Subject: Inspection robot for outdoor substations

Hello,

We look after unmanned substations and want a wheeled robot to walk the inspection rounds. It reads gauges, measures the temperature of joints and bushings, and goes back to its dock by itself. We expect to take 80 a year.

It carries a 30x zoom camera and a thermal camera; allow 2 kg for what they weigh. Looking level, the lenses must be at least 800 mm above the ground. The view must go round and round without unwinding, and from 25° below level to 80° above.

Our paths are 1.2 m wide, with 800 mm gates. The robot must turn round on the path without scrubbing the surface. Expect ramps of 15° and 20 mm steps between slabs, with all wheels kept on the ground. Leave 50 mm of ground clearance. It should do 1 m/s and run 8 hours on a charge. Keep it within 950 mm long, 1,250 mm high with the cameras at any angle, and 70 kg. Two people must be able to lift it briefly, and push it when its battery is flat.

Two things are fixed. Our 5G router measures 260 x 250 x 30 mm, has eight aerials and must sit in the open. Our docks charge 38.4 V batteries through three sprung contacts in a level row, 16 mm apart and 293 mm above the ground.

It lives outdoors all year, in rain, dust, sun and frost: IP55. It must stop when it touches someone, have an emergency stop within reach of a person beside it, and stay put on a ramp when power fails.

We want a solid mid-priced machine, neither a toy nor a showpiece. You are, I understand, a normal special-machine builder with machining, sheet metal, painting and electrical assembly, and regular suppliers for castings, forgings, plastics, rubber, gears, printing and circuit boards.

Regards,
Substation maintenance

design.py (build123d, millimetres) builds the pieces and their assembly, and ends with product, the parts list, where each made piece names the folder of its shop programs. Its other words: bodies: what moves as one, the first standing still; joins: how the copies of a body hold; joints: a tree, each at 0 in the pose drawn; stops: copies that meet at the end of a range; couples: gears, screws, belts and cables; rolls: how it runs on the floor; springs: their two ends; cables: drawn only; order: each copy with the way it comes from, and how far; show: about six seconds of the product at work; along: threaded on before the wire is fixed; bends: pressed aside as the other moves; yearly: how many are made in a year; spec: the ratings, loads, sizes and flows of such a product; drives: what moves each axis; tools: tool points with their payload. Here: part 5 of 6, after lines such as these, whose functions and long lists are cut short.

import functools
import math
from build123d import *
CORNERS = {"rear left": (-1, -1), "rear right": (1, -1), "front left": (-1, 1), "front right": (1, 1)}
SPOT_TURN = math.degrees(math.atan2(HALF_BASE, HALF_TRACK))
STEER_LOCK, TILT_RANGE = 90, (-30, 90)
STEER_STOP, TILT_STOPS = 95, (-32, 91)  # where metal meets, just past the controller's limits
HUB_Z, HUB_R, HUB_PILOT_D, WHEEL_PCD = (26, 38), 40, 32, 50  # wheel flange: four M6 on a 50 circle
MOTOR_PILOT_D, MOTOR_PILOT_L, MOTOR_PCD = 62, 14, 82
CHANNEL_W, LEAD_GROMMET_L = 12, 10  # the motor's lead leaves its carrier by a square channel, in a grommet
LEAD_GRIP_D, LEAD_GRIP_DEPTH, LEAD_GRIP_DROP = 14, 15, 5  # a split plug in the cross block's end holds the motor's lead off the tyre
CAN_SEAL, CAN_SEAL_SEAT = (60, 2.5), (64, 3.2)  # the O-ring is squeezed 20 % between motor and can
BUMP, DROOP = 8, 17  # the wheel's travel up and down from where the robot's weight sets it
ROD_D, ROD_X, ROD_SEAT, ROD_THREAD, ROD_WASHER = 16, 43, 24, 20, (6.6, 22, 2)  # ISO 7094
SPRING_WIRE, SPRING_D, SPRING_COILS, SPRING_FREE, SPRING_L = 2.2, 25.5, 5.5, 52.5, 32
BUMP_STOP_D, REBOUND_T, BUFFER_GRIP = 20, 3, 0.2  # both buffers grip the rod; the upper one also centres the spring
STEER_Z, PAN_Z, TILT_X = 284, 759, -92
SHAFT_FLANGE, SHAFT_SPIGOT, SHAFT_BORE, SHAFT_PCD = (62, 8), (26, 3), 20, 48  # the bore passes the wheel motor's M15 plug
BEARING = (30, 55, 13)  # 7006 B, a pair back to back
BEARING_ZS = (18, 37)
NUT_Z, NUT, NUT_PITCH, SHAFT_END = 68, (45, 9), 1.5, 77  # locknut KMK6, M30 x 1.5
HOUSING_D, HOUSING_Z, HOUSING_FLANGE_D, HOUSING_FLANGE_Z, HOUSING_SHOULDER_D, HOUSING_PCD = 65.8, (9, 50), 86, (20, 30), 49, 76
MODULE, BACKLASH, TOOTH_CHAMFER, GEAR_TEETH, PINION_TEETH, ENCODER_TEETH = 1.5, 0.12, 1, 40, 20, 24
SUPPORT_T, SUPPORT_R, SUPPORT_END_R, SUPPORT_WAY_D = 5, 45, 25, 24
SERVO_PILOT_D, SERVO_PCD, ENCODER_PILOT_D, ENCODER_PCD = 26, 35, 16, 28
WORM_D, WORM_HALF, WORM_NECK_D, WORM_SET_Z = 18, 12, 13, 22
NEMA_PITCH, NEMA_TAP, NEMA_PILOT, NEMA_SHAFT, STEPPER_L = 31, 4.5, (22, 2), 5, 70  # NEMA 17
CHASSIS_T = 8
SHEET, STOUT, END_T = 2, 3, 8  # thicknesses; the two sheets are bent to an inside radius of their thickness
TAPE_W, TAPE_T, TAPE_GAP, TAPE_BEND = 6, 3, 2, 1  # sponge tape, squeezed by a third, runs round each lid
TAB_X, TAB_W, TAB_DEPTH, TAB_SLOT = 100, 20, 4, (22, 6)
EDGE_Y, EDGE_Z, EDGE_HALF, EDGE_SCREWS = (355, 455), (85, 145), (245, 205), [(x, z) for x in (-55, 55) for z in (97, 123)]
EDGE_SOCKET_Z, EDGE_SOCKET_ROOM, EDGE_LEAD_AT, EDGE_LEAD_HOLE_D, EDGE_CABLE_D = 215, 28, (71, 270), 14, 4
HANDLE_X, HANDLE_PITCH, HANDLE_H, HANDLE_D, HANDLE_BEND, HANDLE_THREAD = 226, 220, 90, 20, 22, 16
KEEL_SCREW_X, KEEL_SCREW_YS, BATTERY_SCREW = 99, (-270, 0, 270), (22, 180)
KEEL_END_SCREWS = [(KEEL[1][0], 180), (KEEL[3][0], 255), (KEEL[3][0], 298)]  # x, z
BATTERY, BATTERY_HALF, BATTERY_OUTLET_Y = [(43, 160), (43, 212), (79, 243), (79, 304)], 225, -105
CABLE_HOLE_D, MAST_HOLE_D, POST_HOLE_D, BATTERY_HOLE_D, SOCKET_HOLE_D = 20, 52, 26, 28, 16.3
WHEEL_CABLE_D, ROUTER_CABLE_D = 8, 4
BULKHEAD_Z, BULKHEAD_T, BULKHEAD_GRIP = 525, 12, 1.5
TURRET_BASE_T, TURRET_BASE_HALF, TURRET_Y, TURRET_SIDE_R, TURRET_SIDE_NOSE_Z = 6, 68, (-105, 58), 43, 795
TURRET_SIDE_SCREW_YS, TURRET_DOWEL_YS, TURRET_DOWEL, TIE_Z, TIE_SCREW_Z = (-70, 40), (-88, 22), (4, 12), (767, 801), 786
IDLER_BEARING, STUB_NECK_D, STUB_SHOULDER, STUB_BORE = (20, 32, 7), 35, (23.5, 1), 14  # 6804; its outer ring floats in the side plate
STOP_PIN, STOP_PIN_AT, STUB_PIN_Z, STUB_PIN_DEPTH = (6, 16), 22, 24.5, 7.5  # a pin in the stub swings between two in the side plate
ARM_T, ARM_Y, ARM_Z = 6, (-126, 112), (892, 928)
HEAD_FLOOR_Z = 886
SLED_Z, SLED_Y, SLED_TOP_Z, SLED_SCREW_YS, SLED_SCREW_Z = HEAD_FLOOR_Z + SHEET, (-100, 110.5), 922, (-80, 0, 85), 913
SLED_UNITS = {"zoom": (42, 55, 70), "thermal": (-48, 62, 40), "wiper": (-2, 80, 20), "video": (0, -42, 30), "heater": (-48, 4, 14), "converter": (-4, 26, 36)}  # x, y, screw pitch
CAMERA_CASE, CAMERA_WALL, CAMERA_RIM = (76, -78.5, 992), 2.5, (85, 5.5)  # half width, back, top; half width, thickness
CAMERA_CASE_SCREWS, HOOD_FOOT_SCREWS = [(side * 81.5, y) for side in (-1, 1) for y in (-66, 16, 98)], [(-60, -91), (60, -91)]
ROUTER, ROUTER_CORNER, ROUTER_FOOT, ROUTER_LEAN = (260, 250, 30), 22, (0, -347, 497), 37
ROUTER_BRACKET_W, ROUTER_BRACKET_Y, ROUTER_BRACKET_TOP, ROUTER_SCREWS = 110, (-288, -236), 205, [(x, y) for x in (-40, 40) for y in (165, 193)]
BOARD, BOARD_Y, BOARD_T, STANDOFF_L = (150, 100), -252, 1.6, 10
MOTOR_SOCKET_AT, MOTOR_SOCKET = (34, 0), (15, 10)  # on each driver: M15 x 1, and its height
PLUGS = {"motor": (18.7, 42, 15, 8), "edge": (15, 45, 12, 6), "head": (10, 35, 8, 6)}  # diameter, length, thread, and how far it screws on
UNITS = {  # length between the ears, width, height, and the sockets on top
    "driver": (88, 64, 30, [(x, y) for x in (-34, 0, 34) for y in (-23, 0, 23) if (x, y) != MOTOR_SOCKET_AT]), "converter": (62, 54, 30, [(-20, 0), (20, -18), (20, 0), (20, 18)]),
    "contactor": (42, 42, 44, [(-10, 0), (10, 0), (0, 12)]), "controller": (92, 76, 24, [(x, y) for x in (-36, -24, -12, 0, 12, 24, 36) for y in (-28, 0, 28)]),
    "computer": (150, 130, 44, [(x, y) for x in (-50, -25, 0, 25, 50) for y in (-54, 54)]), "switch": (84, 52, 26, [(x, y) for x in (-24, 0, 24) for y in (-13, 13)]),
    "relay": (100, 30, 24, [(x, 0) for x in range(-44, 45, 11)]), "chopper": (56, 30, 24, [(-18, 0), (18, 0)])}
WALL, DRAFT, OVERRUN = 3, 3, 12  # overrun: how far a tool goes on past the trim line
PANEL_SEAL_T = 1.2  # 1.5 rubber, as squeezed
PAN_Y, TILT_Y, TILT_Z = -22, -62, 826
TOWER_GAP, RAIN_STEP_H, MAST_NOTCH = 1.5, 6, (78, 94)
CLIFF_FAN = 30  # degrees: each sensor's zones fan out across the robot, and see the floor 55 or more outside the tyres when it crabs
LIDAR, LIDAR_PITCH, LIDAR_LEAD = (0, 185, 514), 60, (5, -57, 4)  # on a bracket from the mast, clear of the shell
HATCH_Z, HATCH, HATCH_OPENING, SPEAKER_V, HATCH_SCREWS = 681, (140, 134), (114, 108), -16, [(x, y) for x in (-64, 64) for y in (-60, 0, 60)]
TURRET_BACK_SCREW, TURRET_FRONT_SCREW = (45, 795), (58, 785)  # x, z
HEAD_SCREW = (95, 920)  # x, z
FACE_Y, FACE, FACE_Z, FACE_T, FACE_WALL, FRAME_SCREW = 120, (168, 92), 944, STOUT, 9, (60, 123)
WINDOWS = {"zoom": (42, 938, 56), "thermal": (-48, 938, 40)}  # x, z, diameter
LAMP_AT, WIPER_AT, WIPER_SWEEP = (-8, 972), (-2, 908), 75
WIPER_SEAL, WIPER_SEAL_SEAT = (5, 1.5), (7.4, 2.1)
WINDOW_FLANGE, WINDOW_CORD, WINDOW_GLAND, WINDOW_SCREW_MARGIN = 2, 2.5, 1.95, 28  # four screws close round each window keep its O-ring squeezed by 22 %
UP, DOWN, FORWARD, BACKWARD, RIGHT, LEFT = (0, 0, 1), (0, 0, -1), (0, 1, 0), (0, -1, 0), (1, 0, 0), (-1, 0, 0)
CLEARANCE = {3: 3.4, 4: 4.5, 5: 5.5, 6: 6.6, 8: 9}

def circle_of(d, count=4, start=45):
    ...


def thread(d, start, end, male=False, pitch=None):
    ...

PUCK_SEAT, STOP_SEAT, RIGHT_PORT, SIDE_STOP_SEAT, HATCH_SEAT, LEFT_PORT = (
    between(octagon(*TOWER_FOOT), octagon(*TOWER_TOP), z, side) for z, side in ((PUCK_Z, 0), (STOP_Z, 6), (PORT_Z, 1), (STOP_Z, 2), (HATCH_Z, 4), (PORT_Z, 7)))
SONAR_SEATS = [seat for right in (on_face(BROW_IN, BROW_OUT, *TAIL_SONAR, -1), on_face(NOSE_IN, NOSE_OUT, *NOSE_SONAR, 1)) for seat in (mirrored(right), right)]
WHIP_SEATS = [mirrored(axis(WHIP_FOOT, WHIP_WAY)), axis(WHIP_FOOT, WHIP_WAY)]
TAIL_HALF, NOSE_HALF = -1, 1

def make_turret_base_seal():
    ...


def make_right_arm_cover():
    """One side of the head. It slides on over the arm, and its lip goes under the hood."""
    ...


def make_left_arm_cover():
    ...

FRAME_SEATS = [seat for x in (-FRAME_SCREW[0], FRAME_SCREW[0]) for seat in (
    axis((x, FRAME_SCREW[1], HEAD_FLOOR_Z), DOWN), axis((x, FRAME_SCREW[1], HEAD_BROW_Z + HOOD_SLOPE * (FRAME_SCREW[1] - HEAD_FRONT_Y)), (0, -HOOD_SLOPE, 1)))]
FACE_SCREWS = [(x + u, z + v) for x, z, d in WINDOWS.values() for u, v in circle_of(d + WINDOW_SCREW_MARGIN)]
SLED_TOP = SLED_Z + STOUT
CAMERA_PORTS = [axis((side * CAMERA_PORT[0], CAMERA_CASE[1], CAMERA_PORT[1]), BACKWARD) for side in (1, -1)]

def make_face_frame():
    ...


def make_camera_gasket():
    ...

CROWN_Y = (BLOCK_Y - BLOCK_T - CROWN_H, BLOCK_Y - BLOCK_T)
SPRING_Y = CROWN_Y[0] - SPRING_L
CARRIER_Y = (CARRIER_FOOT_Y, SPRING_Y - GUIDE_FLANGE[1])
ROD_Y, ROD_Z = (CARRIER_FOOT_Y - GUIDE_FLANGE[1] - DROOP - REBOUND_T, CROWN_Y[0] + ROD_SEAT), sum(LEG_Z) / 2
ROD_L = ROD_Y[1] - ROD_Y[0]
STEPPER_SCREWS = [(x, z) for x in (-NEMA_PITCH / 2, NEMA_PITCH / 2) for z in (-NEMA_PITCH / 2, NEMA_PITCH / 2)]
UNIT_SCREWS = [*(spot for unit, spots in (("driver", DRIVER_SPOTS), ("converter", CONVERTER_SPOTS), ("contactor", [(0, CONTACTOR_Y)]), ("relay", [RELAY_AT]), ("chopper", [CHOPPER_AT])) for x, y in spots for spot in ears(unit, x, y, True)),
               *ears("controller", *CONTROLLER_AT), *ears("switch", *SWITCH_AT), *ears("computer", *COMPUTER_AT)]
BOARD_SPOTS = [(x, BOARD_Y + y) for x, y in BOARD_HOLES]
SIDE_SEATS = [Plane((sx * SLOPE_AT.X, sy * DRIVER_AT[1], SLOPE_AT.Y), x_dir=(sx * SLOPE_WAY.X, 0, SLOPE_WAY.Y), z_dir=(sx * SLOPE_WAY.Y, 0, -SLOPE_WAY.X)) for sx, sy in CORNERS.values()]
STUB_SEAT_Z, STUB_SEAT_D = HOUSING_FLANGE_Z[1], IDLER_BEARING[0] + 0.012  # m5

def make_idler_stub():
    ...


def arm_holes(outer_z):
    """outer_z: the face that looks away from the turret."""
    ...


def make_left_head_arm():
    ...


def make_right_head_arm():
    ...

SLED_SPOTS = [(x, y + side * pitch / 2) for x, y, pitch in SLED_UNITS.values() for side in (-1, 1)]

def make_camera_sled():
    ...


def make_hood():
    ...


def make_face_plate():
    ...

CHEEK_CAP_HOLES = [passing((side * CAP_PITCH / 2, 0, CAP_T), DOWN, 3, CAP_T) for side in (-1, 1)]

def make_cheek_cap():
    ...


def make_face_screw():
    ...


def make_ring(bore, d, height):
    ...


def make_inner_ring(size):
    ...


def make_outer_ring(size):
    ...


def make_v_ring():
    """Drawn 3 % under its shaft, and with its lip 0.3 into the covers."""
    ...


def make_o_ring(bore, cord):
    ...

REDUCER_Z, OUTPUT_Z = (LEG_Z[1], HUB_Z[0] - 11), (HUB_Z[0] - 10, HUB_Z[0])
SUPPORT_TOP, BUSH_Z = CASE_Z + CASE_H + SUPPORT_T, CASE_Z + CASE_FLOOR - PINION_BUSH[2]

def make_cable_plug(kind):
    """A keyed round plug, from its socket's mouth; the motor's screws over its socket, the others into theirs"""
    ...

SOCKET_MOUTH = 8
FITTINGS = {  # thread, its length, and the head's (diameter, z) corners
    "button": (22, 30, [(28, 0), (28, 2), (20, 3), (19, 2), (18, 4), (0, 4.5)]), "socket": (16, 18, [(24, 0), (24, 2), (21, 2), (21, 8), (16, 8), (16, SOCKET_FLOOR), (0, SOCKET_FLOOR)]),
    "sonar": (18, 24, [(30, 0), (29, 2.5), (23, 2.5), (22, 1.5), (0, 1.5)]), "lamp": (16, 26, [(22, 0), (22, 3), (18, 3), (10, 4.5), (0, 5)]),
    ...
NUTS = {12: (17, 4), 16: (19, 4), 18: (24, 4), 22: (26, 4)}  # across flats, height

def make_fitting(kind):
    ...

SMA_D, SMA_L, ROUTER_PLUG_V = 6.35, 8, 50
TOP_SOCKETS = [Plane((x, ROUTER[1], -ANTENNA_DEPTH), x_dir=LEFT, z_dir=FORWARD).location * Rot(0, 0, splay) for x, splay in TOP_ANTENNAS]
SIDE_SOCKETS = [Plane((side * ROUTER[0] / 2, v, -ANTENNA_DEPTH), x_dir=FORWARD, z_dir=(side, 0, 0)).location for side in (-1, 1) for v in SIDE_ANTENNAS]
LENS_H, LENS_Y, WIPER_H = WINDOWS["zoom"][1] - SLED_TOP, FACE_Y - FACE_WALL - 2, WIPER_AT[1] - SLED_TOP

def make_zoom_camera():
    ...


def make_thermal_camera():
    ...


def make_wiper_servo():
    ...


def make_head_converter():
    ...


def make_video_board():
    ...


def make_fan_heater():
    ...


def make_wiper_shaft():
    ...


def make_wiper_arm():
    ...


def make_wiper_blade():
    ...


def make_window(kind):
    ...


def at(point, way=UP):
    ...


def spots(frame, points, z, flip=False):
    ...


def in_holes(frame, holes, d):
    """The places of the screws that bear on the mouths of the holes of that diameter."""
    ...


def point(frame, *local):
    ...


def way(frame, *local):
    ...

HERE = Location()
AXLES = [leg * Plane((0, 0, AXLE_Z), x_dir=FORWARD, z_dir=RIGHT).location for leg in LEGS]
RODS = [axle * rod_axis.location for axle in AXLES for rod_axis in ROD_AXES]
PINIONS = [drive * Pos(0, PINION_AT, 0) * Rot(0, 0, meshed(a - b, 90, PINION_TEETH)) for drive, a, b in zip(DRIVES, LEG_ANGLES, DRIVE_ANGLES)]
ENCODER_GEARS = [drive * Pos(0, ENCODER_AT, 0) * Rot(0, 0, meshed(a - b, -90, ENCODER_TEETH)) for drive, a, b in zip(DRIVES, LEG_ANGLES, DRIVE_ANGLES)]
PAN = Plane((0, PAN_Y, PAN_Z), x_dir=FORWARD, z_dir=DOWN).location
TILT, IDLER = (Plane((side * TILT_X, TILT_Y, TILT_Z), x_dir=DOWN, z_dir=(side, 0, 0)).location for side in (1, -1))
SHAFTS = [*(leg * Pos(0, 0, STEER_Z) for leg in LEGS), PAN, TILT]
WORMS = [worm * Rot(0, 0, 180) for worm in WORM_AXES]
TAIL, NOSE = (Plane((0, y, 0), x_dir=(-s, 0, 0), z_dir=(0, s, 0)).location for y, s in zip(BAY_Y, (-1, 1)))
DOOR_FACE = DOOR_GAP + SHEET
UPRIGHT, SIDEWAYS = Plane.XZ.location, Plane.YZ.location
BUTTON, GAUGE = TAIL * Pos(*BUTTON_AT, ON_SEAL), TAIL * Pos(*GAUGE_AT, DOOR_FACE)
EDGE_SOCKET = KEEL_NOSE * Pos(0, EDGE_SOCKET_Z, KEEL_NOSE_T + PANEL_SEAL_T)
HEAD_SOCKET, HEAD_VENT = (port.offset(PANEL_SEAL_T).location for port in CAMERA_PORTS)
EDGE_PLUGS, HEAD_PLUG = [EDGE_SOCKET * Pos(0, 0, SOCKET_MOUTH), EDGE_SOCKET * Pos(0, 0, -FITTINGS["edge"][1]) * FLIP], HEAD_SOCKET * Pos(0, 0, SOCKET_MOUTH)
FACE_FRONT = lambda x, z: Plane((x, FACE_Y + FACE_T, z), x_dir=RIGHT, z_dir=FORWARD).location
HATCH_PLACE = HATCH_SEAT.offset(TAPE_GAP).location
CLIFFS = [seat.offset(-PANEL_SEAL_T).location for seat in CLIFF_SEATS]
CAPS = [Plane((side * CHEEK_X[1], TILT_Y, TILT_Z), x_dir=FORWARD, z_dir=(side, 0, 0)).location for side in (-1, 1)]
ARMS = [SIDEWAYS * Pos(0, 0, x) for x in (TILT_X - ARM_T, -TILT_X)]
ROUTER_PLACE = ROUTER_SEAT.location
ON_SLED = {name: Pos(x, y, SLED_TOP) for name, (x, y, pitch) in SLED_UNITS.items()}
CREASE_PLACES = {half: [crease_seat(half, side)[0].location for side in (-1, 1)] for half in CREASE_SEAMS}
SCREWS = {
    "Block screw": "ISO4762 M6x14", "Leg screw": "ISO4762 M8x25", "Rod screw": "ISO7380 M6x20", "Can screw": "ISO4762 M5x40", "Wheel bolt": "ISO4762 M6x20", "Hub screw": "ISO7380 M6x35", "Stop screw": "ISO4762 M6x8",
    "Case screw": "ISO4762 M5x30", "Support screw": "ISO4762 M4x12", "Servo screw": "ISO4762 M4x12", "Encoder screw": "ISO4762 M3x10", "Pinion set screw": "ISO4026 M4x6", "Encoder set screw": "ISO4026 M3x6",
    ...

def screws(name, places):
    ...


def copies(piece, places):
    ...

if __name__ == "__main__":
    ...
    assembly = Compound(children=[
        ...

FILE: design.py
        Pos(0, 0, PAN_Z) * make_turret_base_seal(),  # Turret base seal-1
        TILT * Pos(0, 0, HOUSING_FLANGE_Z[0] - TAPE_W) * make_ring(HOUSING_D, HOUSING_D + 2 * TAPE_T, TAPE_W),  # Hub seal-1
        IDLER * Pos(0, 0, SHAFT_FLANGE[1]) * make_v_ring(),  # Stub seal-1
        *screws("Turret cover screw", [at((side * x, y + s * WALL, z), (0, s, 0)) for (x, z), y, s in ((TURRET_BACK_SCREW, TURRET_Y[0] - STOUT, -1), (TURRET_FRONT_SCREW, TURRET_Y[1], 1)) for side in (-1, 1)]),  # Turret cover screw
        IDLER * make_idler_stub(),  # Idler stub-1
        IDLER * Pos(0, 0, STUB_SEAT_Z) * make_outer_ring(IDLER_BEARING),  # Idler bearing outer-1
        IDLER * Pos(0, 0, STUB_SEAT_Z) * make_inner_ring(IDLER_BEARING),  # Idler bearing inner-1
        ARMS[0] * make_left_head_arm(),  # Left head arm-1
        ARMS[1] * make_right_head_arm(),  # Right head arm-1
        UPRIGHT * make_camera_sled(),  # Camera sled-1
        *screws("Sled screw", in_holes(ARMS[0], arm_holes(0), CLEARANCE[3]) + in_holes(ARMS[1], arm_holes(ARM_T), CLEARANCE[3])),  # Sled screw
        ON_SLED["zoom"] * make_zoom_camera(),  # Zoom camera-1
        ON_SLED["thermal"] * make_thermal_camera(),  # Thermal camera-1
        ON_SLED["video"] * make_video_board(),  # Video server-1
        ON_SLED["heater"] * make_fan_heater(),  # Fan heater-1
        ON_SLED["converter"] * make_head_converter(),  # Head converter-1
        ON_SLED["wiper"] * make_wiper_servo(),  # Wiper servo-1
        FACE_FRONT(*WIPER_AT) * make_wiper_shaft(),  # Wiper shaft-1
        FACE_FRONT(*WIPER_AT) * make_wiper_arm(),  # Wiper arm-1
        FACE_FRONT(*WIPER_AT) * make_wiper_blade(),  # Wiper blade-1
        FACE_FRONT(*WIPER_AT) * Pos(0, 0, -FACE_T - WIPER_SEAL_SEAT[1] / 2) * make_o_ring(*WIPER_SEAL),  # Wiper seal-1
        *screws("Camera screw", spots(HERE, SLED_SPOTS, SLED_Z, True)),  # Camera screw
        Pos(0, 0, SLED_TOP) * make_camera_gasket(),  # Camera gasket-1
        HEAD_SOCKET * make_fitting("head"),  # Head socket-1
        HEAD_PLUG * make_cable_plug("head"),  # Head plug-1
        HEAD_VENT * make_fitting("vent"),  # Head vent-1
        *copies(make_ring(12.2, 17, PANEL_SEAL_T), [port.location for port in CAMERA_PORTS]),  # Port seal
        *screws("Camera case screw", spots(HERE, CAMERA_CASE_SCREWS, SLED_TOP + TAPE_GAP + CAMERA_RIM[1])),  # Camera case screw
        *screws("Hood foot screw", spots(HERE, HOOD_FOOT_SCREWS, HEAD_FLOOR_Z, True)),  # Hood foot screw
        SIDEWAYS * make_hood(),  # Hood-1
        HERE * make_face_frame(),  # Face frame-1
        *screws("Hood screw", [seat.location for seat in FRAME_SEATS]),  # Hood screw
        HERE * make_left_arm_cover(),  # Left arm cover-1
        HERE * make_right_arm_cover(),  # Right arm cover-1
        *screws("Cover screw", [at((side * HEAD_SCREW[0], y + s * WALL, HEAD_SCREW[1]), (0, s, 0)) for y, s in zip(ARM_Y, (-1, 1)) for side in (-1, 1)]),  # Cover screw
        FACE_FRONT(*WINDOWS["zoom"][:2]) * Pos(0, 0, -FACE_T - WINDOW_FLANGE - WINDOW_GLAND / 2) * make_o_ring(WINDOWS["zoom"][2], WINDOW_CORD),  # Zoom window seal-1
        FACE_FRONT(*WINDOWS["thermal"][:2]) * Pos(0, 0, -FACE_T - WINDOW_FLANGE - WINDOW_GLAND / 2) * make_o_ring(WINDOWS["thermal"][2], WINDOW_CORD),  # Thermal window seal-1
        FACE_FRONT(*WINDOWS["zoom"][:2]) * Pos(0, 0, -FACE_T) * make_window("zoom"),  # Zoom window-1
        FACE_FRONT(*WINDOWS["thermal"][:2]) * Pos(0, 0, -FACE_T) * make_window("thermal"),  # Thermal window-1
        UPRIGHT * Pos(0, 0, -FACE_Y - FACE_T) * make_face_plate(),  # Face plate-1
        *copies(make_face_screw(), [FACE_FRONT(x, z) for x, z in FACE_SCREWS]),  # Face screw
        *copies(make_cheek_cap(), CAPS),  # Cheek cap
        *screws("Cap screw", [place for cap in CAPS for place in in_holes(cap, CHEEK_CAP_HOLES, CLEARANCE[3])]),  # Cap screw
    ])


# ================================================================ Product
BLUE, TEAL, BLACK, ALU = "#2f9fe6 paint", "#0d5c60 paint", "#141416 paint", "aluminium"
AL6061, AL5052, STAINLESS, ALLOY_STEEL = "aluminium 6061-T6", "aluminium 5052-H32", "stainless steel 303", "alloy steel 42CrMo4"
MADE = {
    **dict.fromkeys(("Tail deck", "Nose deck", "Left tail skirt", "Right tail skirt", "Left nose skirt", "Right nose skirt", "Tail fascia", "Nose fascia", "Tower"), ("ASA", BLUE)),
    **dict.fromkeys(("Turret back cover", "Turret front cover", "Left arm cover", "Right arm cover", "Face frame"), ("PA12", BLUE)), **dict.fromkeys(("Hood", "Tower hatch"), (AL5052, BLUE)), **dict.fromkeys(("Left head arm", "Right head arm"), (AL6061, BLUE)),
    **dict.fromkeys(("Chassis plate", "Keel tail", "Keel nose", "Bay end"), (AL6061, TEAL)), **dict.fromkeys(("Keel side", "Bay cover", "Tail lid", "Nose lid", "Service door", "Nose door"), (AL5052, TEAL)),
    **dict.fromkeys(("Leg", "Cross block", "Motor can", "Bearing housing"), (AL6061, "#1a1a1c anodised aluminium")),
    **dict.fromkeys(("Gear case", "Support plate", "Spacer", "Mast post", "Front mast post", "Pan plate", "Worm bracket", "Turret base", "Turret drive side", "Turret idler side", "Tower spacer", "Cheek cap"), (AL6061, ALU)),
    **dict.fromkeys(("Slip ring plate", "Turret tie", "Camera sled", "Hatch frame", "Router backing"), (AL5052, ALU)), **dict.fromkeys(("Face plate", "Router bracket", "Scanner bracket", "Edge bracket"), (AL5052, BLACK)),
    **dict.fromkeys(("Joint shaft", "Idler stub"), (STAINLESS, "stainless steel")), **dict.fromkeys(("Steering gear", "Pinion"), (ALLOY_STEEL, "blackened steel")),
    **dict.fromkeys(("Door gasket", "Hatch gasket", "Camera gasket"), ("foam", "black rubber")), **dict.fromkeys(("Hub cover", "Contact block"), ("acetal (POM)", "#141416 plastic")),
    "Tyre": ("rubber NR", "black rubber"), "Rim": ("aluminium A356", BLACK), "Hub cap": (AL6061, "#e6e8d2 paint"), "Encoder gear": ("acetal (POM)", "white plastic"),
    **dict.fromkeys(("Tail seam strip", "Nose seam strip", "Seam lap"), ("ASA", "light grey plastic")), "Charging contact": ("brass C360", "copper"), "Power board": ("FR4", "green plastic"),
    "Pan bracket": (AL6061, ALU), "Tower bulkhead": ("foam", "black rubber"), "Motor carrier": (AL6061, "#1a1a1c anodised aluminium"), "Wheel spring": ("spring steel", BLACK)}


def bought(name, finish, grams, material=None, threads=None):
    return {"bought": name, "finish": finish, "grams": grams, **({"material": material} if material else {}), **({"threads": threads} if threads else {})}


def tapped_at(points, m, z0, z1):
    return [thread(m, (x, y, z0), (x, y, z1)) for x, y in points]


def fitting(kind, name, finish, grams, more=()):
    d, length, head = FITTINGS[kind]
    return bought(name, finish, grams, threads=[thread(d, (0, 0, 0), (0, 0, -length), True, 1), *more])


def plug_thread(kind, mouth, way, male=False):
    """From the mouth of a socket inward."""
    _, _, m, on = PLUGS[kind]
    return thread(m, (0, 0, mouth), (0, 0, mouth + way * (on if male else SOCKET_MOUTH)), male, 1)


def on_sled(kind, name, finish, grams):
    return bought(name, finish, grams, threads=tapped_at([(0, side * SLED_UNITS[kind][2] / 2) for side in (-1, 1)], 3, 0, 6))


# The brakes hold the robot on 20 degrees; ones over 0.65 N m would lift its tail in an emergency stop downhill.
GEARMOTOR = "brushless servo motor 36 V 150 W 3000 rpm with encoder, planetary gearbox 35:1, sealed flange output 14 N m, spring-applied brake 0.5 N m at the motor, 8 mm hybrid torsion lead"
SERVO = "servo gearmotor: brushless 36 V 60 W 3000 rpm, planetary gearbox 50:1, keyed shaft 10 x 46, IP65"
ENCODER, SLIP_RING, WIPER = "absolute encoder 36 mm, 14 bit, 5 V, IP65", "capsule slip ring, ten ways: four of 5 A, two for CAN and four for 100 Mbit Ethernet", "sealed wiper servo 12 V 3 W, 0.5 N m"
STEPPER = "closed-loop stepper motor NEMA 17, 24 to 48 V, 0.65 N m, IP65, with CAN driver and multi-turn absolute encoder"
JOINT_BEARING, WIPER_ARM, SMA_PITCH = "angular contact ball bearing 7006 B, 40 degrees, 30 x 55 x 13", "wiper arm 75 mm with rubber blade, splined hub", 0.706
SMA_NUT = [thread(SMA_D, (0, 0, 0), (0, 0, SMA_L + 1), pitch=SMA_PITCH)]
BOUGHT = {
    **{name: {"bought": size, "finish": "stainless steel"} for name, size in SCREWS.items()},
    "Hub screw": {"bought": SCREWS["Hub screw"], "finish": "brass"},
    "Wheel motor": bought(GEARMOTOR, BLACK, 1750, threads=tapped_at(circle_of(MOTOR_PCD), 5, REDUCER_Z[0], REDUCER_Z[0] + 10)),
    "Wheel flange": bought(GEARMOTOR, "blackened steel", 450, "steel", tapped_at(circle_of(WHEEL_PCD), 6, OUTPUT_Z[1], OUTPUT_Z[0]) + tapped_at([(0, 0)], 6, HUB_Z[1], OUTPUT_Z[1] - 2)),
    "Guide rod": bought(f"hard-anodised aluminium guide shaft {ROD_D} h8 x {ROD_L}, both ends tapped M6", "#2c2c2e anodised aluminium", 104, AL6061, tapped_at([(0, 0)], 6, 0, ROD_THREAD) + tapped_at([(0, 0)], 6, ROD_L, ROD_L - ROD_THREAD)),
    "Guide bush": bought("dry-running polymer flanged bush 16 x 18 x 17, flange 24 x 1", "black plastic", 1.6, "acetal (POM)"), "Rod washer": bought("extra wide washer ISO 7094 M6", "stainless steel", 5.5, "stainless steel 304"),
    **{f"{end} buffer": bought(f"polyurethane buffer {ROD_D} x {d} x {length}, 95 Shore A", "black rubber", grams, "rubber PU")
       for end, d, length, grams in (("Bump", BUMP_STOP_D, SPRING_L - BUMP, 3.4), ("Rebound", ROD_WASHER[1], REBOUND_T, 0.7))},
    "Steering servo": bought(SERVO, "dark grey paint", 560, threads=tapped_at(circle_of(SERVO_PCD), 4, 0, 9)), "Servo shaft": bought(SERVO, "steel", 30, "steel"),
    "Steering encoder": bought(ENCODER, ALU, 70, threads=tapped_at(circle_of(ENCODER_PCD, 3, -90), 3, 0, 7)), "Encoder shaft": bought(ENCODER, "steel", 7, "steel"),
    "Stepper": bought(STEPPER, BLACK, 520, threads=tapped_at(STEPPER_SCREWS, 3, 0, NEMA_TAP)), "Stepper shaft": bought(STEPPER, "steel", 5, "steel"),
    "Worm": bought("hardened and ground worm shaft, module 1.5, one start, right hand, bored 5", "steel", 85, "steel", [thread(3, (-WORM_NECK_D / 2, 0, WORM_SET_Z), (-1, 0, WORM_SET_Z))]),
    "Worm wheel": bought("throated bronze worm wheel, module 1.5, 40 teeth, right hand, bored 30 with keyway", "bronze", 290, "phosphor bronze"),
    "Worm shim": bought("shim ring 18 x 22, 0.3 to 0.7 in steps of 0.02", "steel", 0.5, "steel"), "Pinion bush": bought("sintered bronze bush 10 x 14 x 8", "bronze", 4, "sintered bronze"),
    "Slip ring": bought(SLIP_RING, "black plastic", 25), "Slip ring rotor": bought(SLIP_RING, "black plastic", 5, "ABS"), "Slip ring bush": bought(f"rubber bush 8 x {SHAFT_BORE} x 8", "black rubber", 2.5, "rubber EPDM"),
    "Joint bearing outer": bought(JOINT_BEARING, "steel", 75, "steel"), "Joint bearing inner": bought(JOINT_BEARING, "steel", 40, "steel"),
    **{f"{place} bearing {part}": {"bought": f"BEARING {number}"} for place, number in (("Worm", 6900), ("Idler", 6804)) for part in ("outer", "inner")},
    "Shaft seal": bought("radial shaft seal 35 x 55 x 7 NBR", "black rubber", 16, "rubber NBR"), "Key": bought("parallel key DIN 6885 A 6 x 6 x 14", "steel", 4, "steel"), "Dowel": {"bought": "ISO2338 5x12"},
    **{name: {"bought": f"ISO2338 {d}x{length}"} for name, (d, length) in (("Turret dowel", TURRET_DOWEL), ("Stop pin", STOP_PIN))},
    **{name: bought(f"{kind} for a {d} mm bore", "black rubber", 3, "rubber EPDM") for name, kind, d in (
        ("Shaft plug", "split rubber cable plug", SHAFT_BORE), ("Pan plug", "split rubber cable plug with collar, two ways", SHAFT_BORE), ("Blind plug", "rubber plug", SHAFT_BORE), ("Stub plug", "split rubber cable plug", STUB_BORE),
        ("Lead grip", "split rubber cable plug", LEAD_GRIP_D))},
    "Stub seal": bought("V-ring for a 35 mm shaft", "black rubber", 2, "rubber NBR"),
    **{f"{place} seal": bought(f"self-adhesive EPDM sponge tape {width} x 3, cut to length", "black rubber", grams, "foam")
       for place, width, grams in (("Sill", TAPE_W, 2), ("End", TAPE_W, 1.2), ("Lap", TAPE_W, 1.2), ("Hub", TAPE_W, 0.6), ("Turret base", TAPE_W, 1.6), ("Turret seam", WALL, 0.3), ("Left seam", WALL, 0.1), ("Right seam", WALL, 0.1))},
    "Face screw": bought("countersunk tapping screw ISO 7050 2.9 x 9.5", "stainless steel", 0.4, "stainless steel 304", [thread(2.9, (0, 0, -1.5), (0, 0, -9.5), True, -1.1)]),
    "Handle": bought(f"aluminium bow handle {HANDLE_D} round, {HANDLE_PITCH} between M8 holes, {HANDLE_H} high, 1500 N", BLACK, 315, AL6061, tapped_at([(0, side * HANDLE_PITCH / 2) for side in (-1, 1)], 8, 0, -HANDLE_THREAD)),
    "Screw tether": bought("rubber tether with an eye and a self-adhesive end", "black rubber", 0.5, "rubber EPDM"),
    "Locknut": bought("shaft nut KMK 6 with locking insert, M30 x 1.5", "steel", 60, "steel", [thread(BEARING[0], (0, 0, 0), (0, 0, NUT[1]), pitch=NUT_PITCH)]),
    "Battery": bought("lithium iron phosphate battery 38.4 V 30 Ah in a sealed case, with 50 A protection circuit, balancing, thermistor, and a coulomb counter on CAN", "dark grey paint", 10000,
                      threads=tapped_at([(a * BATTERY_SCREW[0], b * BATTERY_SCREW[1]) for a, b in CORNERS.values()], 5, BATTERY[0][1], BATTERY[0][1] + 10)),
    "Contact nut": {"bought": "ISO4032 M5", "finish": "brass"}, "Cliff nut": {"bought": "ISO4032 M3", "finish": "stainless steel"},
    "Stop washer": {"bought": "ISO7089 M6"}, "Shell washer": bought("wide washer ISO 7093 M3", "stainless steel", 0.5, "stainless steel 304"),
    **{f"{place} grommet": bought(f"split rubber grommet for a {d} mm hole", "black rubber", round(d * d / 220), "rubber EPDM")
       for place, d in (("Leg", SUPPORT_WAY_D), ("Side", CABLE_HOLE_D), ("Post", POST_HOLE_D), ("Router", CABLE_HOLE_D), ("Mast", MAST_HOLE_D), ("Battery", BATTERY_HOLE_D))},
    **{f"{place} grommet": bought(f"split rubber grommet for a {d} mm hole in a {wall} mm wall", "black rubber", grams, "rubber EPDM")
       for place, d, wall, grams in (("Edge", EDGE_LEAD_HOLE_D, CHASSIS_T, 2), ("Bulkhead", MAST_HOLE_D, BULKHEAD_T, 36))},
    "Lead grommet": bought(f"split rubber cable entry insert {CHANNEL_W} x {CHANNEL_W} for an {WHEEL_CABLE_D} mm lead", "black rubber", 1.2, "rubber EPDM"), "Neck seal": bought("self-adhesive sponge ring 70 x 82 x 4 with a PTFE face", "black rubber", 1, "foam"),
    "Thumb screw": bought("knurled shoulder thumb screw M5, shoulder 7 x 4", "stainless steel", 16, "stainless steel 304", [thread(5, (0, 0, -DOOR_FACE), (0, 0, -11), True)]),
    "Standoff": bought("hexagon standoff M3 x 10, male-female", "brass", 2, "brass", [thread(3, (0, 0, 0), (0, 0, -5), True), *tapped_at([(0, 0)], 3, STANDOFF_L, STANDOFF_L - 6)]),
    "Corner driver": bought("sealed two-channel servo driver 48 V, 15 A peak, IP65, with CAN, torque-off input, brake feed-through and sensor inputs", BLACK, 260,
                            threads=[thread(MOTOR_SOCKET[0], *((*MOTOR_SOCKET_AT, UNITS["driver"][2] + z) for z in (0, MOTOR_SOCKET[1])), True, 1)]),
    "Motor plug": bought("M15 hybrid cable connector, 3 ways 14 A and 12 ways 3.6 A, 63 V, IP67", "steel", 30, threads=[plug_thread("motor", 0, -1)]),
    "Edge plug": bought("M12 cable connector, 4 ways, IP67", "black plastic", 14, threads=[plug_thread("edge", 0, -1, True)]),
    "Head plug": bought("M8 hybrid cable connector, 2 ways 60 V 3 A and 4 for Ethernet, IP67", "black plastic", 6, threads=[plug_thread("head", 0, -1, True)]),
    "Main converter": bought("isolated DC converter 36 V to 24 V 60 W", ALU, 160), "Logic converter": bought("isolated DC converter 36 V to 12 V 60 W", ALU, 160),
    "Contactor": bought("DC contactor 48 V 50 A with mirror contact, coil 36 V 3 W", "black plastic", 140), "Brake chopper": bought("brake chopper 46 V with resistor, 500 W for a second, and a thermal switch that opens at 90 C", ALU, 90),
    "Safety relay": bought("two-channel safety relay 24 V 2 W, with safety edge input, monitored reset and contacts 48 V 6 A", "#e0b400 plastic", 130),
    "Motion controller": bought("motion controller 12 V 4 W with CAN, inertial unit, watchdog relay and brake relay", "dark grey paint", 220),
    "Computer": bought("fanless computer 24 V 25 W with WLAN and satellite receiver", ALU, 1100), "Network switch": bought("five-port Ethernet switch 12 V 3 W with power over Ethernet", "dark grey paint", 190),
    "Power button": fitting("button", "latching push button 22 mm, 48 V 10 A, IP67", "stainless steel", 35), "Service socket": fitting("socket", "sealed panel socket M16 with cap", "#1c2a44 plastic", 15),
    "Shell socket": fitting("socket", "sealed feed-through panel socket M16, a connector on each side", "black plastic", 15),
    "Edge socket": fitting("edge", "sealed feed-through panel socket M16, an M12 connector on each side", "black plastic", 15, [plug_thread("edge", SOCKET_MOUTH, -1), plug_thread("edge", -FITTINGS["edge"][1], 1)]),
    "Head socket": fitting("head", "sealed panel socket M12 for an M8 hybrid connector, with lead", "black plastic", 8, [plug_thread("head", SOCKET_MOUTH, -1)]),
    "Head vent": fitting("vent", "membrane vent M12, IP67", "black plastic", 3),
    **{f"{name} button": fitting("key", "momentary push button 16 mm, 48 V 3 A, IP67", finish, 15) for name, finish in (("Reset", "blue plastic"), ("Release", "stainless steel"))},
    "Battery gauge": bought("sealed battery gauge 12 V 0.2 W with CAN, IP65, snap-in", "black plastic", 25, "ABS"), "Lamp": fitting("lamp", "sealed LED lamp M16, 12 V 2 W", "white plastic", 18),
    "Safety edge": bought("foam safety bumper switch 490 x 100 x 60, bevelled under its front, on an aluminium rail, two channels, IP65", "black rubber", 700, threads=[thread(5, (x, EDGE_Y[0], z), (x, EDGE_Y[0] + 9, z)) for x, z in EDGE_SCREWS]),
    "Ultrasonic sensor": fitting("sonar", "ultrasonic sensor M18, 12 V", "black plastic", 22), "Cliff sensor": bought(f"infrared time-of-flight distance sensor 12 V, IP67, eight zones in a fan of {CLIFF_FAN} degrees", "black plastic", 20),
    **{f"{place} seal": bought(f"rubber sealing washer {bore} x {d} x 1.5", "black rubber", grams, "rubber EPDM")
       for place, bore, d, grams in (("Sensor", 18, 28, 0.6), ("Antenna", 12, 28, 0.9), ("Socket", 16, 22, 0.3), ("Button", 22, 28, 0.4), ("Port", 12, 17, 0.2))},
    "Cliff sensor gasket": bought("flat gasket, sold with the infrared distance sensor", "black rubber", 1.8, "rubber EPDM"),

    "Laser scanner": bought("16-line laser scanner 12 V 8 W", "dark grey paint", 830, threads=tapped_at(circle_of(LIDAR_PITCH), 4, 0, 9)),
    "Antenna foot": fitting("foot", "antenna spring foot, M12 stud", "#4a3220 paint", 110, tapped_at([(0, 0)], 8, 53, 41)),
    "Whip antenna": bought("WLAN whip antenna 200 mm", "white plastic", 30, threads=[thread(8, (0, 0, 0), (0, 0, -10), True)]),
    "Router": bought("outdoor 5G router 12 W, powered over Ethernet", "white plastic", 1200, threads=tapped_at(ROUTER_SCREWS, 4, -ROUTER[2], 9 - ROUTER[2]) + [
        thread(SMA_D, point(socket, 0, 0, 0), point(socket, 0, 0, SMA_L), True, SMA_PITCH) for socket in TOP_SOCKETS + SIDE_SOCKETS]),
    "Top antenna": bought("5G paddle antenna, SMA, angled", "black plastic", 28, threads=SMA_NUT), "Side antenna": bought("5G paddle antenna, SMA, straight", "black plastic", 28, threads=SMA_NUT),
    "Puck antenna": fitting("puck", "satellite puck antenna, M12 stud", "white plastic", 45), "Stop plate": bought("legend plate for a 22 mm button", "black plastic", 5),
    "Stop button": fitting("stop", "latching emergency stop button 22 mm, two break contacts 48 V 5 A", "#d8262c plastic", 55),
    "Microphone": fitting("port", "sealed microphone M12", "black plastic", 8), "Air sensor": fitting("port", "gas, temperature and humidity probe M12", "black plastic", 8),
    "Speaker": fitting("speaker", "sealed panel speaker 8 ohm 2 W", "black plastic", 40),
    **{name: bought(f"panel nut M{d} x 1", "steel", d / 5, "brass", [thread(d, (0, 0, 0), (0, 0, NUTS[d][1]), pitch=1)]) for name, d in (("Small nut", 12), ("Socket nut", 16), ("Sensor nut", 18), ("Button nut", 22))},
    "Zoom camera": on_sled("zoom", "1080p camera block with 30x zoom, 12 V 5 W", BLACK, 320), "Thermal camera": on_sled("thermal", "thermal camera core 640 x 512 with motor focus, 12 V 2 W", BLACK, 220),
    "Video server": on_sled("video", "two-channel video server and head controller board, 12 V 5 W", "dark grey paint", 120), "Fan heater": on_sled("heater", "fan with self-limiting PTC heater 12 V 10 W", "black plastic", 45),
    "Head converter": on_sled("converter", "DC converter 36 V to 12 V 40 W", ALU, 50),
    "Wiper servo": on_sled("wiper", WIPER, "black plastic", 55), "Wiper shaft": bought(WIPER, "steel", 2, "steel"), "Wiper arm": bought(WIPER_ARM, "black plastic", 4), "Wiper blade": bought(WIPER_ARM, "black rubber", 0.3, "rubber EPDM"),
    "Zoom window": bought("stepped glass window 64 x 5", "clear", 34, "glass"), "Thermal window": bought("stepped germanium window 48 x 5, hard coated", "#30283c paint", 39, "glass"),
    **{name: {"bought": f"ORING {bore}x{cord}"} for name, (bore, cord) in (("Can seal", CAN_SEAL), ("Wiper seal", WIPER_SEAL), *((f"{kind.capitalize()} window seal", (d, WINDOW_CORD)) for kind, (x, z, d) in WINDOWS.items()))}}


def named(piece, first, last=None):
    return [f"{piece}-{k}" for k in range(first, (last or first) + 1)]


def of(k, *pieces, per=1):
    """The copies of these pieces that belong to joint or corner k, from 0."""
    return [copy for piece in pieces for copy in named(piece, k * per + 1, (k + 1) * per)]


def one(*pieces):
    return of(0, *pieces)


def rotor(k):
    return of(k, "Joint shaft", "Key", "Dowel", "Locknut") + of(k, "Joint bearing inner", per=2)


def stator(k):
    return of(k, "Bearing housing", "Shaft seal") + of(k, "Joint bearing outer", per=2)


def upper(k, piece):
    return of(k, piece, per=2)


def lower(k, piece):
    return of(k + len(CORNERS), piece, per=2)


def worm_parts(k):
    return of(k, "Worm", "Stepper shaft", "Worm set screw") + of(k, "Worm bearing inner", per=2)


bodies, joints, couples, drives, stops, springs = {"chassis": one("Chassis plate")}, [], [], [], [], []
for k, (corner, (sx, sy)) in enumerate(CORNERS.items()):
    bodies |= {f"{corner} leg": rotor(k) + of(k, "Steering gear", "Cross block", "Leg", "Lead grip", "Shaft plug") + of(k, "Block screw", per=4) + upper(k, "Rod screw") + lower(k, "Rod screw")
               + of(k, "Leg screw", "Guide rod", "Wheel spring", "Bump buffer", "Rebound buffer", "Rod washer", per=2),
               f"{corner} carrier": of(k, "Motor carrier", "Wheel motor", "Lead grommet", "Motor can", "Can seal") + of(k, "Can screw", per=4) + upper(k, "Guide bush") + lower(k, "Guide bush"),
               f"{corner} wheel": of(k, "Tyre", "Rim", "Wheel flange", "Hub cover", "Hub cap", "Hub screw") + of(k, "Wheel bolt", per=4),
               f"{corner} pinion": of(k, "Pinion", "Servo shaft", "Pinion set screw"), f"{corner} encoder": of(k, "Encoder gear", "Encoder shaft", "Encoder set screw")}
    straight = -sx * sy * SPOT_TURN
    joints += [{"name": f"{corner} steering", "type": "hinge", "on": "chassis", "moves": f"{corner} leg", "at": point(SHAFTS[k], 0, 0, BEARING_ZS[1]), "axis": UP, "range": [straight - STEER_LOCK, straight + STEER_LOCK]},
               {"name": f"{corner} suspension", "type": "slide", "on": f"{corner} leg", "moves": f"{corner} carrier", "at": point(AXLES[k], 0, sum(CARRIER_Y) / 2, ROD_Z), "axis": UP, "range": [-DROOP, BUMP]},
               {"name": f"{corner} wheel", "type": "hinge", "on": f"{corner} carrier", "moves": f"{corner} wheel", "at": point(AXLES[k], 0, 0, 0), "axis": way(AXLES[k], 0, 0, 1)}]
    springs += [{"copy": copy, "from": [f"{corner} leg", point(guide, 0, 0, CROWN_Y[0])], "to": [f"{corner} carrier", point(guide, 0, 0, SPRING_Y)]} for copy, guide in zip(of(k, "Wheel spring", per=2), RODS[2 * k:])]
    stops += [{"joint": f"{corner} suspension", "at": end, "between": [bushes(k, "Guide bush")[0], of(k, buffer, per=2)[0]]} for end, bushes, buffer in ((BUMP, upper, "Bump buffer"), (-DROOP, lower, "Rebound buffer"))]
    stops += [{"joint": f"{corner} steering", "at": straight - sx * side * STEER_STOP, "between": [f"Leg-{k + 1}", screw]} for side, screw in zip((-1, 1), of(k, "Stop screw", per=2))]
    for part, places, gear, teeth in (("pinion", PINIONS, "Pinion", PINION_TEETH), ("encoder", ENCODER_GEARS, "Encoder gear", ENCODER_TEETH)):
        joints.append({"name": f"{corner} {part}", "type": "hinge", "on": "chassis", "moves": f"{corner} {part}", "at": point(places[k], 0, 0, SUPPORT_TOP), "axis": UP})
        couples.append({"follows": f"{corner} {part}", "drive": f"{corner} steering", "ratio": -GEAR_TEETH / teeth, "between": of(k, gear, "Steering gear")})
    drives += [{"joint": f"{corner} steering", "by": of(k, "Steering servo", "Servo shaft"), "rated": 15, "peak": 30, "speed": 60},  # 0.19 N m x 50 x 2 x 0.8
               {"joint": f"{corner} wheel", "by": of(k, "Wheel motor", "Wheel flange"), "rated": 14, "peak": 25, "speed": 485, "brake": True}]  # 0.48 N m x 35 x 0.85; 1.1 m/s
bodies |= {
    "turret": rotor(4) + stator(5) + one("Worm wheel", "Slip ring rotor", "Slip ring bush", "Pan plug", "Turret base", "Turret drive side", "Turret idler side", "Turret tie", "Turret back cover", "Turret front cover",
                                         "Turret seam seal", "Left seam seal", "Right seam seal", "Turret base seal", "Hub seal", "Idler bearing outer", "Worm bracket")
    + of(1, "Stepper", "Worm shim") + of(1, "Worm bearing outer", per=2) + of(1, "Stepper screw", per=4) + of(0, "Bracket screw", "Flange screw", "Turret side screw", "Turret dowel", "Turret cover screw", per=4)
    + of(0, "Tie screw", "Stop pin", per=2) + named("Housing screw", 3, 6),
    "head": rotor(5) + one("Blind plug", "Idler stub", "Stub plug", "Stub seal", "Idler bearing inner", "Left head arm", "Right head arm", "Camera sled", "Zoom camera", "Thermal camera", "Video server", "Fan heater", "Head converter",
                           "Wiper servo", "Hood", "Face frame", "Camera gasket", "Face plate", "Left arm cover", "Right arm cover", "Zoom window", "Thermal window", "Zoom window seal", "Thermal window seal", "Wiper seal")
    + one("Head socket", "Head plug", "Head vent") + named("Port seal", 1, 2) + named("Small nut", 6, 7)
    + ["Worm wheel-2", "Dowel-7", "Stop pin-3", "Lamp-3", "Socket seal-5", "Socket nut-5"] + named("Flange screw", 5, 12) + named("Face screw", 1, len(FACE_SCREWS)) + named("Camera screw", 1, len(SLED_SPOTS))
    + of(0, "Hood screw", "Cover screw", "Cap screw", per=4) + of(0, "Sled screw", "Camera case screw", per=6) + of(0, "Cheek cap", "Hood foot screw", per=2),
    "pan worm": worm_parts(0), "tilt worm": worm_parts(1), "wiper": one("Wiper shaft", "Wiper arm", "Wiper blade")}
joints += [{"name": "pan", "type": "hinge", "on": "chassis", "moves": "turret", "at": point(PAN, 0, 0, BEARING_ZS[1]), "axis": UP},
           {"name": "tilt", "type": "hinge", "on": "turret", "moves": "head", "at": (0, TILT_Y, TILT_Z), "axis": RIGHT, "range": TILT_RANGE},
           {"name": "pan worm", "type": "hinge", "on": "chassis", "moves": "pan worm", "at": point(WORMS[0], 0, 0, 0), "axis": way(WORMS[0], 0, 0, 1)},
           {"name": "tilt worm", "type": "hinge", "on": "turret", "moves": "tilt worm", "at": point(WORMS[1], 0, 0, 0), "axis": way(WORMS[1], 0, 0, 1)},
           {"name": "wiper", "type": "hinge", "on": "head", "moves": "wiper", "at": (WIPER_AT[0], LENS_Y, WIPER_AT[1]), "axis": BACKWARD, "range": [0, WIPER_SWEEP]}]
stops += [{"joint": "tilt", "at": angle, "between": ["Stop pin-3", pin]} for angle, pin in zip(TILT_STOPS, named("Stop pin", 1, 2))]
couples += [{"follows": f"{name} worm", "drive": name, "ratio": sense * GEAR_TEETH, "between": of(k, "Worm", "Worm wheel")} for k, (name, sense) in enumerate((("pan", 1), ("tilt", -1)))]
drives += [{"joint": "pan", "by": of(0, "Stepper", "Stepper shaft"), "rated": 7, "peak": 10.5, "speed": 60},  # 0.42 N m at 400 rpm x 40 x 0.42; the worm locks itself
           {"joint": "tilt", "by": of(1, "Stepper", "Stepper shaft"), "rated": 8.5, "peak": 10.5, "speed": 30},  # 0.52 N m at 200 rpm
           {"joint": "wiper", "by": one("Wiper servo", "Wiper shaft"), "rated": 0.5, "peak": 1, "speed": 120}]

PANELS = {half: one(f"{end.capitalize()} deck", f"Left {end} skirt", f"Right {end} skirt", f"{end.capitalize()} fascia") for half, end in ((TAIL_HALF, "tail"), (NOSE_HALF, "nose"))}
BAY_GROMMETS = named("Post grommet", 1, 4) + one("Mast grommet")
SEAM_SEALS = one("Turret seam seal", "Left seam seal", "Right seam seal")
STRIPS = {TAIL_HALF: named("Tail seam strip", 1, 2), NOSE_HALF: named("Nose seam strip", 1, 2)}
LAPS = {TAIL_HALF: named("Seam lap", 1, 2), NOSE_HALF: named("Seam lap", 3, 4)}
case_dowels = lambda k: named("Dowel", 8 + 2 * k, 9 + 2 * k)
joins = [*([copy, f"Bearing housing-{k + 1}", "press"] for k in range(6) for copy in stator(k)[1:]),
         *([copy, f"Joint shaft-{k + 1}", "press"] for k in range(6) for copy in of(k, "Key", "Dowel") + of(k, "Joint bearing inner", per=2)),
         *([plug, f"Joint shaft-{k + 1}", "press"] for k, plug in enumerate(named("Shaft plug", 1, 4) + one("Pan plug", "Blind plug"))),
         *([copy, f"Gear case-{k + 1}", "press"] for k in range(4) for copy in of(k, "Pinion bush") + case_dowels(k)),
         *([copy, f"Worm-{k + 1}", "press"] for k in range(2) for copy in of(k, "Worm bearing inner", per=2)),
         *([copy, "Idler stub-1", "press"] for copy in ("Dowel-7", "Stop pin-3", *one("Idler bearing inner", "Stub plug", "Stub seal"))),
         *([copy, "Turret idler side-1", "press"] for copy in named("Stop pin", 1, 2)), *([copy, "Turret base-1", "press"] for copy in named("Turret dowel", 1, 4)),
         *([*of(k, "Tyre", "Rim"), "overmould"] for k in range(4)), *([*of(k, *pair), "press"] for k in range(4) for pair in (("Lead grip", "Cross block"), ("Lead grommet", "Motor carrier"))),
         *([bush, f"Motor carrier-{k + 1}", "press"] for k in range(4) for bush in upper(k, "Guide bush") + lower(k, "Guide bush")),
         *([*of(k, buffer, "Guide rod"), "press"] for k in range(len(RODS)) for buffer in ("Bump buffer", "Rebound buffer")),
         ["Slip ring bush-1", "Joint shaft-5", "press"], ["Slip ring bush-1", "Slip ring rotor-1", "press"], ["Wiper arm-1", "Wiper shaft-1", "press"],
         # The shell's panels, strips and laps are bonded with methacrylate; the bay's cover and ends stand on a bead of sealant.
         *([a, b, "glue"] for top, left, right, fascia in PANELS.values() for a, b in ((left, top), (right, top), (fascia, top), (left, fascia), (right, fascia))),
         *([strip, panel, "glue"] for half, (top, *skirts, _) in PANELS.items() for strip, skirt in zip(STRIPS[half], skirts) for panel in (top, skirt)),
         *([lap, panel, "glue"] for half, (top, *_, fascia) in PANELS.items() for lap in LAPS[half] for panel in (top, fascia)),
         *([copy, "Chassis plate-1", "glue"] for copy in of(0, "Sill seal", "Bay end", per=2) + one("Bay cover")), *([copy, "Bay cover-1", "glue"] for copy in named("Lap seal", 1, 2)),
         *([*of(k, seal, "Bay end"), "glue"] for k in range(2) for seal in ("Door gasket", "End seal")), *([copy, "Tower-1", "glue"] for copy in one("Neck seal", "Hatch frame", "Hatch gasket")),
         *([seal, "Turret back cover-1", "glue"] for seal in SEAM_SEALS), ["Turret base seal-1", "Turret base-1", "glue"], ["Hub seal-1", "Bearing housing-6", "glue"], ["Camera gasket-1", "Camera sled-1", "glue"],
         *(["Tower bulkhead-1", post, "glue"] for post in of(0, "Mast post", "Front mast post", per=2)), ["Screw tether-1", "Service door-1", "glue"],
         *([copy, "Bay cover-1", "snap"] for copy in named("Side grommet", 1, 4) + BAY_GROMMETS), *([*of(k, "Leg grommet", "Support plate"), "snap"] for k in range(4)),
         ["Router grommet-1", "Tail deck-1", "snap"], ["Bulkhead grommet-1", "Tower bulkhead-1", "snap"], *([copy, "Chassis plate-1", "snap"] for copy in one("Battery grommet", "Edge grommet")),
         ["Battery gauge-1", "Service door-1", "snap"]]


# ---------------------------------------------------------------- Order of assembly
def put(names, side=None, travel=None):
    return {"put": [names] if isinstance(names, str) else names, **({"from": side, "travel": travel} if side else {})}


def group(name, steps, side, travel):
    return [{"group": name, "steps": steps}, put(f"@{name}", side, travel)]


def by_path(names, *moves):
    """The moves are listed from its place outward."""
    return {"put": names, "path": list(moves)}


def panel_steps(part, nut, place):
    return [put(part, way(place, 0, 0, 1), 45), put(nut, way(place, 0, 0, -1), 40)]


def joint_steps(k, wheel=None):
    """The shaft is pressed into the first bearing while a tube, through the empty second seat, backs its inner ring.
    The second bearing follows under a collar that bears on both its rings, with shaft and housing standing on their flanges."""
    on, off = way(SHAFTS[k], 0, 0, 1), way(SHAFTS[k], 0, 0, -1)
    bearings = [of(2 * k + j, "Joint bearing outer", "Joint bearing inner") for j in (0, 1)]
    return [put(of(k, "Bearing housing")), put(bearings[0], off, 30), put(of(k, "Shaft seal"), off, 15), put(of(k, "Joint shaft"), off, 75), put(bearings[1], on, 45), put(of(k, "Dowel"), off, 12),
            put(of(k, "Key"), way(SHAFTS[k], 1, 0, 0), 25), *([put(wheel, on, 32), put(of(k, "Locknut"), on, 14)] if wheel else [])]


def worm_steps(k, bracket):
    on, off = way(WORMS[k], 0, 0, 1), way(WORMS[k], 0, 0, -1)
    bearings = [of(2 * k + j, "Worm bearing outer", "Worm bearing inner") for j in (0, 1)]
    return [put(bracket), *group(f"worm {k + 1}", [put(of(k, "Worm")), put(bearings[0], off, 10), put(bearings[1], on, 10)], on, 85), put(of(k, "Worm shim"), on, 10),
            put(of(k, "Stepper", "Stepper shaft"), on, 30), put(of(k, "Stepper screw", per=4), off, 85), put(of(k, "Worm set screw"), way(WORMS[k], -1, 0, 0), 20)]


def steering_steps(k):
    drive = [put(of(k, "Support plate")), put(of(k, "Steering servo", "Servo shaft"), UP, 55), put(of(k, "Servo screw", per=4), DOWN, 50), put(of(k, "Pinion"), DOWN, 45),
             put(of(k, "Pinion set screw"), way(PINIONS[k], -1, 0, 0), 12), put(of(k, "Steering encoder", "Encoder shaft"), UP, 30), put(of(k, "Encoder screw", per=3), DOWN, 30),
             put(of(k, "Encoder gear"), DOWN, 20), put(of(k, "Encoder set screw"), way(ENCODER_GEARS[k], -1, 0, 0), 12)]
    case = [put(of(k, "Gear case")), put(of(k, "Pinion bush"), UP, 45), put(case_dowels(k), UP, 12)]
    return [*group(f"joint {k + 1}", joint_steps(k, of(k, "Steering gear")), DOWN, 60), *group(f"gear case {k + 1}", case, UP, 45), put(of(k, "Case screw", per=4), UP, 70),
            *group(f"steering drive {k + 1}", drive, UP, 55), put(of(k, "Support screw", per=4), UP, 20), put(of(k, "Stop washer", per=2), DOWN, 10), put(of(k, "Stop screw", per=2), DOWN, 15)]


def leg_steps(k):
    """The fork is built on the bench; its lower screws draw the carrier up against the springs. The motor's lead is laid into the carrier's channel,
    its plug passed up the shaft, and the lead lifted into the slots of leg and cross block; grip, split plug and grommets then close round it."""
    out, inward = way(AXLES[k], 0, 0, 1), way(AXLES[k], 0, 0, -1)
    carrier = [put(of(k, "Motor carrier")), put(upper(k, "Guide bush"), UP, 20), put(lower(k, "Guide bush"), DOWN, 20)]
    fork = [put(of(k, "Leg")), put(of(k, "Guide rod", per=2), DOWN, 30), put(upper(k, "Rod screw"), UP, 60), *(put(of(k, piece, per=2), DOWN, ROD_L) for piece in ("Bump buffer", "Wheel spring")),
            *group(f"carrier {k + 1}", carrier, DOWN, ROD_L), *(put(of(k, piece, per=2), DOWN, 10) for piece in ("Rebound buffer", "Rod washer")), put(lower(k, "Rod screw"), DOWN, 25),
            put(of(k, "Cross block"), out, 20), put(of(k, "Leg screw", per=2), inward, 40)]
    return [*group(f"leg {k + 1}", fork, DOWN, 60), put(of(k, "Block screw", per=4), DOWN, 30),
            put(of(k, "Wheel motor", "Wheel flange"), out, 80), put(of(k, "Lead grommet"), UP, 25), put(of(k, "Lead grip"), inward, 40), put(of(k, "Shaft plug"), UP, 30), put(of(k, "Leg grommet"), UP, 10), put(of(k, "Motor plug"), UP, 15),
            put(of(k, "Can seal"), inward, 60), put(of(k, "Motor can"), inward, 60), by_path(of(k, "Can screw", per=4), way(AXLES[k], 0, 0, -90), (0, 0, -200)),
            *group(f"wheel {k + 1}", [put(of(k, "Rim")), put(of(k, "Tyre"), out, 100)], out, 100), put(of(k, "Wheel bolt", per=4), out, 25),
            put(of(k, "Hub cover"), out, 20), put(of(k, "Hub cap"), out, 10), put(of(k, "Hub screw"), out, 40)]


keel_steps = [put("Battery-1"), put("Keel side-1", RIGHT, 90), put("Keel side-2", LEFT, 90), put(named("Battery screw", 1, 4), DOWN, 15),
              *group("contacts", [put("Contact block-1"), put(named("Charging contact", 1, 3), BACKWARD, 30), put(named("Contact nut", 1, 3), FORWARD, 15), put("Keel tail-1", FORWARD, 25),
                                  put(named("Contact block screw", 1, 4), BACKWARD, 15)], BACKWARD, 30),
              *group("keel nose", [put("Keel nose-1"), put("Socket seal-8", FORWARD, 10), *panel_steps("Edge socket-1", "Socket nut-8", EDGE_SOCKET), put("Edge plug-2", BACKWARD, 15)], FORWARD, 70),
              *(put(of(k, "Keel end screw", per=2 * len(KEEL_END_SCREWS)), side, 15) for k, side in enumerate((RIGHT, LEFT)))]
cover_steps = [put("Bay cover-1"), put(BAY_GROMMETS + named("Socket seal", 9, 11), UP, 10), *(put(of(k, "Side grommet"), tuple(seat.z_dir), 10) for k, seat in enumerate(SIDE_SEATS)),
               *panel_steps(named("Shell socket", 1, 3), named("Socket nut", 9, 11), HERE), put("Lap seal-1", BACKWARD, 15), put("Lap seal-2", FORWARD, 15)]
bay_steps = [put("Edge grommet-1", UP, 15), put(named("Standoff", 1, len(BOARD_SPOTS)), UP, 10), put("Power board-1", UP, 20), put(named("Board screw", 1, len(BOARD_SPOTS)), UP, 10),
             put(one("Main converter", "Logic converter", "Contactor", "Brake chopper", "Safety relay", "Motion controller", "Computer", "Network switch"), UP, 55),
             put(named("Unit screw", 9, len(UNIT_SCREWS)), UP, 55), put("Battery grommet-1", UP, 15), put(named("Sill seal", 1, 2), UP, 10), put(named("End seal", 1, 2), UP, 110),
             *group("bay cover", cover_steps, UP, 410), put(named("Bay cover screw", 1, 4), UP, 15), put(named("Corner driver", 1, 4), UP, 40), put(named("Unit screw", 1, 8), UP, 50),
             put("Door gasket-1", BACKWARD, 10), put("Door gasket-2", FORWARD, 10)]
# The lids and doors go on once every lead is plugged in.
lid_steps = [by_path(["Tail lid-1"], (0, -46, 0), (0, 0, 120)), put("Nose lid-1", FORWARD, 270), put(named("Lid screw", 1, 4), UP, 15),
             {"group": "service door", "steps": [put("Service door-1"), put(one("Button seal") + named("Socket seal", 1, 2), BACKWARD, 10), *panel_steps("Power button-1", "Button nut-1", BUTTON),
                                                 *panel_steps(named("Service socket", 1, 2), named("Socket nut", 1, 2), TAIL), put(one("Battery gauge", "Screw tether"), BACKWARD, 20)]},
             {"group": "nose door", "steps": [put("Nose door-1"), put(named("Socket seal", 3, 4) + named("Socket seal", 6, 7), FORWARD, 10),
                                              *panel_steps(named("Lamp", 1, 2) + one("Reset button", "Release button"), named("Socket nut", 3, 4) + named("Socket nut", 6, 7), NOSE)]},
             by_path(["@service door"], (0, 0, TAB_DEPTH + 0.3), (0, -40, 0)), by_path(["@nose door"], (0, 0, TAB_DEPTH + 0.3), (0, 40, 0)),
             put(named("Thumb screw", 1, 2), BACKWARD, 15), put(named("Thumb screw", 3, 4), FORWARD, 15)]
router_steps = [put("Router-1"), put("Router bracket-1", way(ROUTER_PLACE, 0, 0, -1), 20), put(named("Router screw", 1, 4), way(ROUTER_PLACE, 0, 0, -1), 15),
                put(named("Top antenna", 1, 4), way(ROUTER_PLACE, 0, 1, 0), 15), put(named("Side antenna", 1, 2), LEFT, 15), put(named("Side antenna", 3, 4), RIGHT, 15)]
radio_steps = [*(step for k, seat in enumerate(WHIP_SEATS) for step in (put(of(k, "Antenna seal"), tuple(seat.z_dir), 10), *panel_steps(of(k, "Antenna foot"), of(k, "Small nut"), seat.location))),
               put("Router grommet-1", UP, 10), *group("router", router_steps, way(ROUTER_PLACE, 0, 0, 1), 80), put("Router backing-1", DOWN, 30), put(named("Router foot screw", 1, 4), DOWN, 30),
               *(put(of(k, "Whip antenna"), tuple(seat.z_dir), 15) for k, seat in enumerate(WHIP_SEATS))]
scanner_steps = [*group("scanner", [put("Scanner bracket-1"), put("Laser scanner-1", UP, 20), put(named("Scanner screw", 1, 4), DOWN, 15)], FORWARD, 30), put(named("Scanner bracket screw", 1, 4), FORWARD, 20)]
edge_steps = [*group("bumper", [put("Safety edge-1"), put("Edge bracket-1", BACKWARD, 15), put(named("Edge screw", 1, 4), BACKWARD, 15)], FORWARD, 30), put(named("Edge bracket screw", 1, 4), FORWARD, 20),
              put("Edge plug-1", FORWARD, 15)]


def shell_steps(half, slide, on_deck=()):
    """A half of the shell goes on last, slid in low under the tower's foot and lifted onto its screws, so that it comes off first for service."""
    (top, left, right, fascia), corners = PANELS[half], (half + 1, half + 2)
    steps = [put(top), put([left, right], DOWN, 30), *(put(strip, way(place, -1, 0, 0), 25) for strip, place in zip(STRIPS[half], CREASE_PLACES[half])), put(fascia, (0, half, 0), 30), put(LAPS[half], DOWN, 30)]
    for k in corners:
        steps += [put(of(k, "Sensor seal"), tuple(SONAR_SEATS[k].z_dir), 10), *panel_steps(of(k, "Ultrasonic sensor"), of(k, "Sensor nut"), SONAR_SEATS[k].location),
                  *(put(names, way(CLIFFS[k], 0, 0, -1), 25) for names in (of(k, "Cliff sensor gasket"), of(k, "Cliff sensor"), of(k, "Cliff screw", per=2))),
                  by_path(of(k, "Cliff nut", per=2), way(CLIFFS[k], 0, 0, 8), (0, -half * 100, 0))]
    name = top.split()[0].lower() + " shell"
    return [{"group": name, "steps": [*steps, *on_deck]}, by_path([f"@{name}"], (0, 0, TOWER_GAP - RAIN_STEP_H - 0.5), (0, half * slide, 0), (0, 0, 260)),
            *(put(of(k, piece, per=2), side, 25) for k, side in zip(corners, (LEFT, RIGHT)) for piece in ("Shell washer", "Shell screw"))]


# The slip ring's two leads go up the pan shaft with their plugs on, and the head's goes on through the idler stub; each split plug follows its leads.
pan_steps = [put("Pan plate-1"), *group("joint 5", joint_steps(4, "Worm wheel-1"), UP, 60), put(named("Housing screw", 1, 2), DOWN, 50), *group("pan drive", worm_steps(0, "Pan bracket-1"), FORWARD, 70),
             put(named("Pan bracket screw", 1, 4), DOWN, 45), put(named("Spacer", 1, 2), DOWN, 50), put("Slip ring plate-1", DOWN, 20), put(named("Long screw", 1, 2), DOWN, 70),
             *group("slip ring", [put(one("Slip ring", "Slip ring rotor")), put("Slip ring bush-1", UP, 10)], DOWN, 25), put(named("Slip ring screw", 1, 3), DOWN, 30), put("Pan plug-1", UP, 30)]
tower_steps = [put("Tower-1"), put("Neck seal-1", UP, 10), by_path(["Hatch frame-1"], way(HATCH_PLACE, 0, 0, -10), (0, 0, -260)), put("Hatch gasket-1", FORWARD, 20),
               *panel_steps("Puck antenna-1", "Small nut-3", PUCK_SEAT.location), put("Stop plate-1", LEFT, 10), *panel_steps("Stop button-1", "Button nut-2", STOP_SEAT.location),
               *panel_steps("Microphone-1", "Small nut-4", LEFT_PORT.location), *panel_steps("Air sensor-1", "Small nut-5", RIGHT_PORT.location),
               put("Stop plate-2", RIGHT, 10), *panel_steps("Stop button-2", "Button nut-3", SIDE_STOP_SEAT.location)]
hatch_steps = [*group("hatch", [put("Tower hatch-1"), *panel_steps("Speaker-1", "Button nut-4", HATCH_PLACE)], way(HATCH_PLACE, 0, 0, 1), 45),
               put(named("Hatch screw", 1, len(HATCH_SCREWS)), way(HATCH_PLACE, 0, 0, 1), 15)]
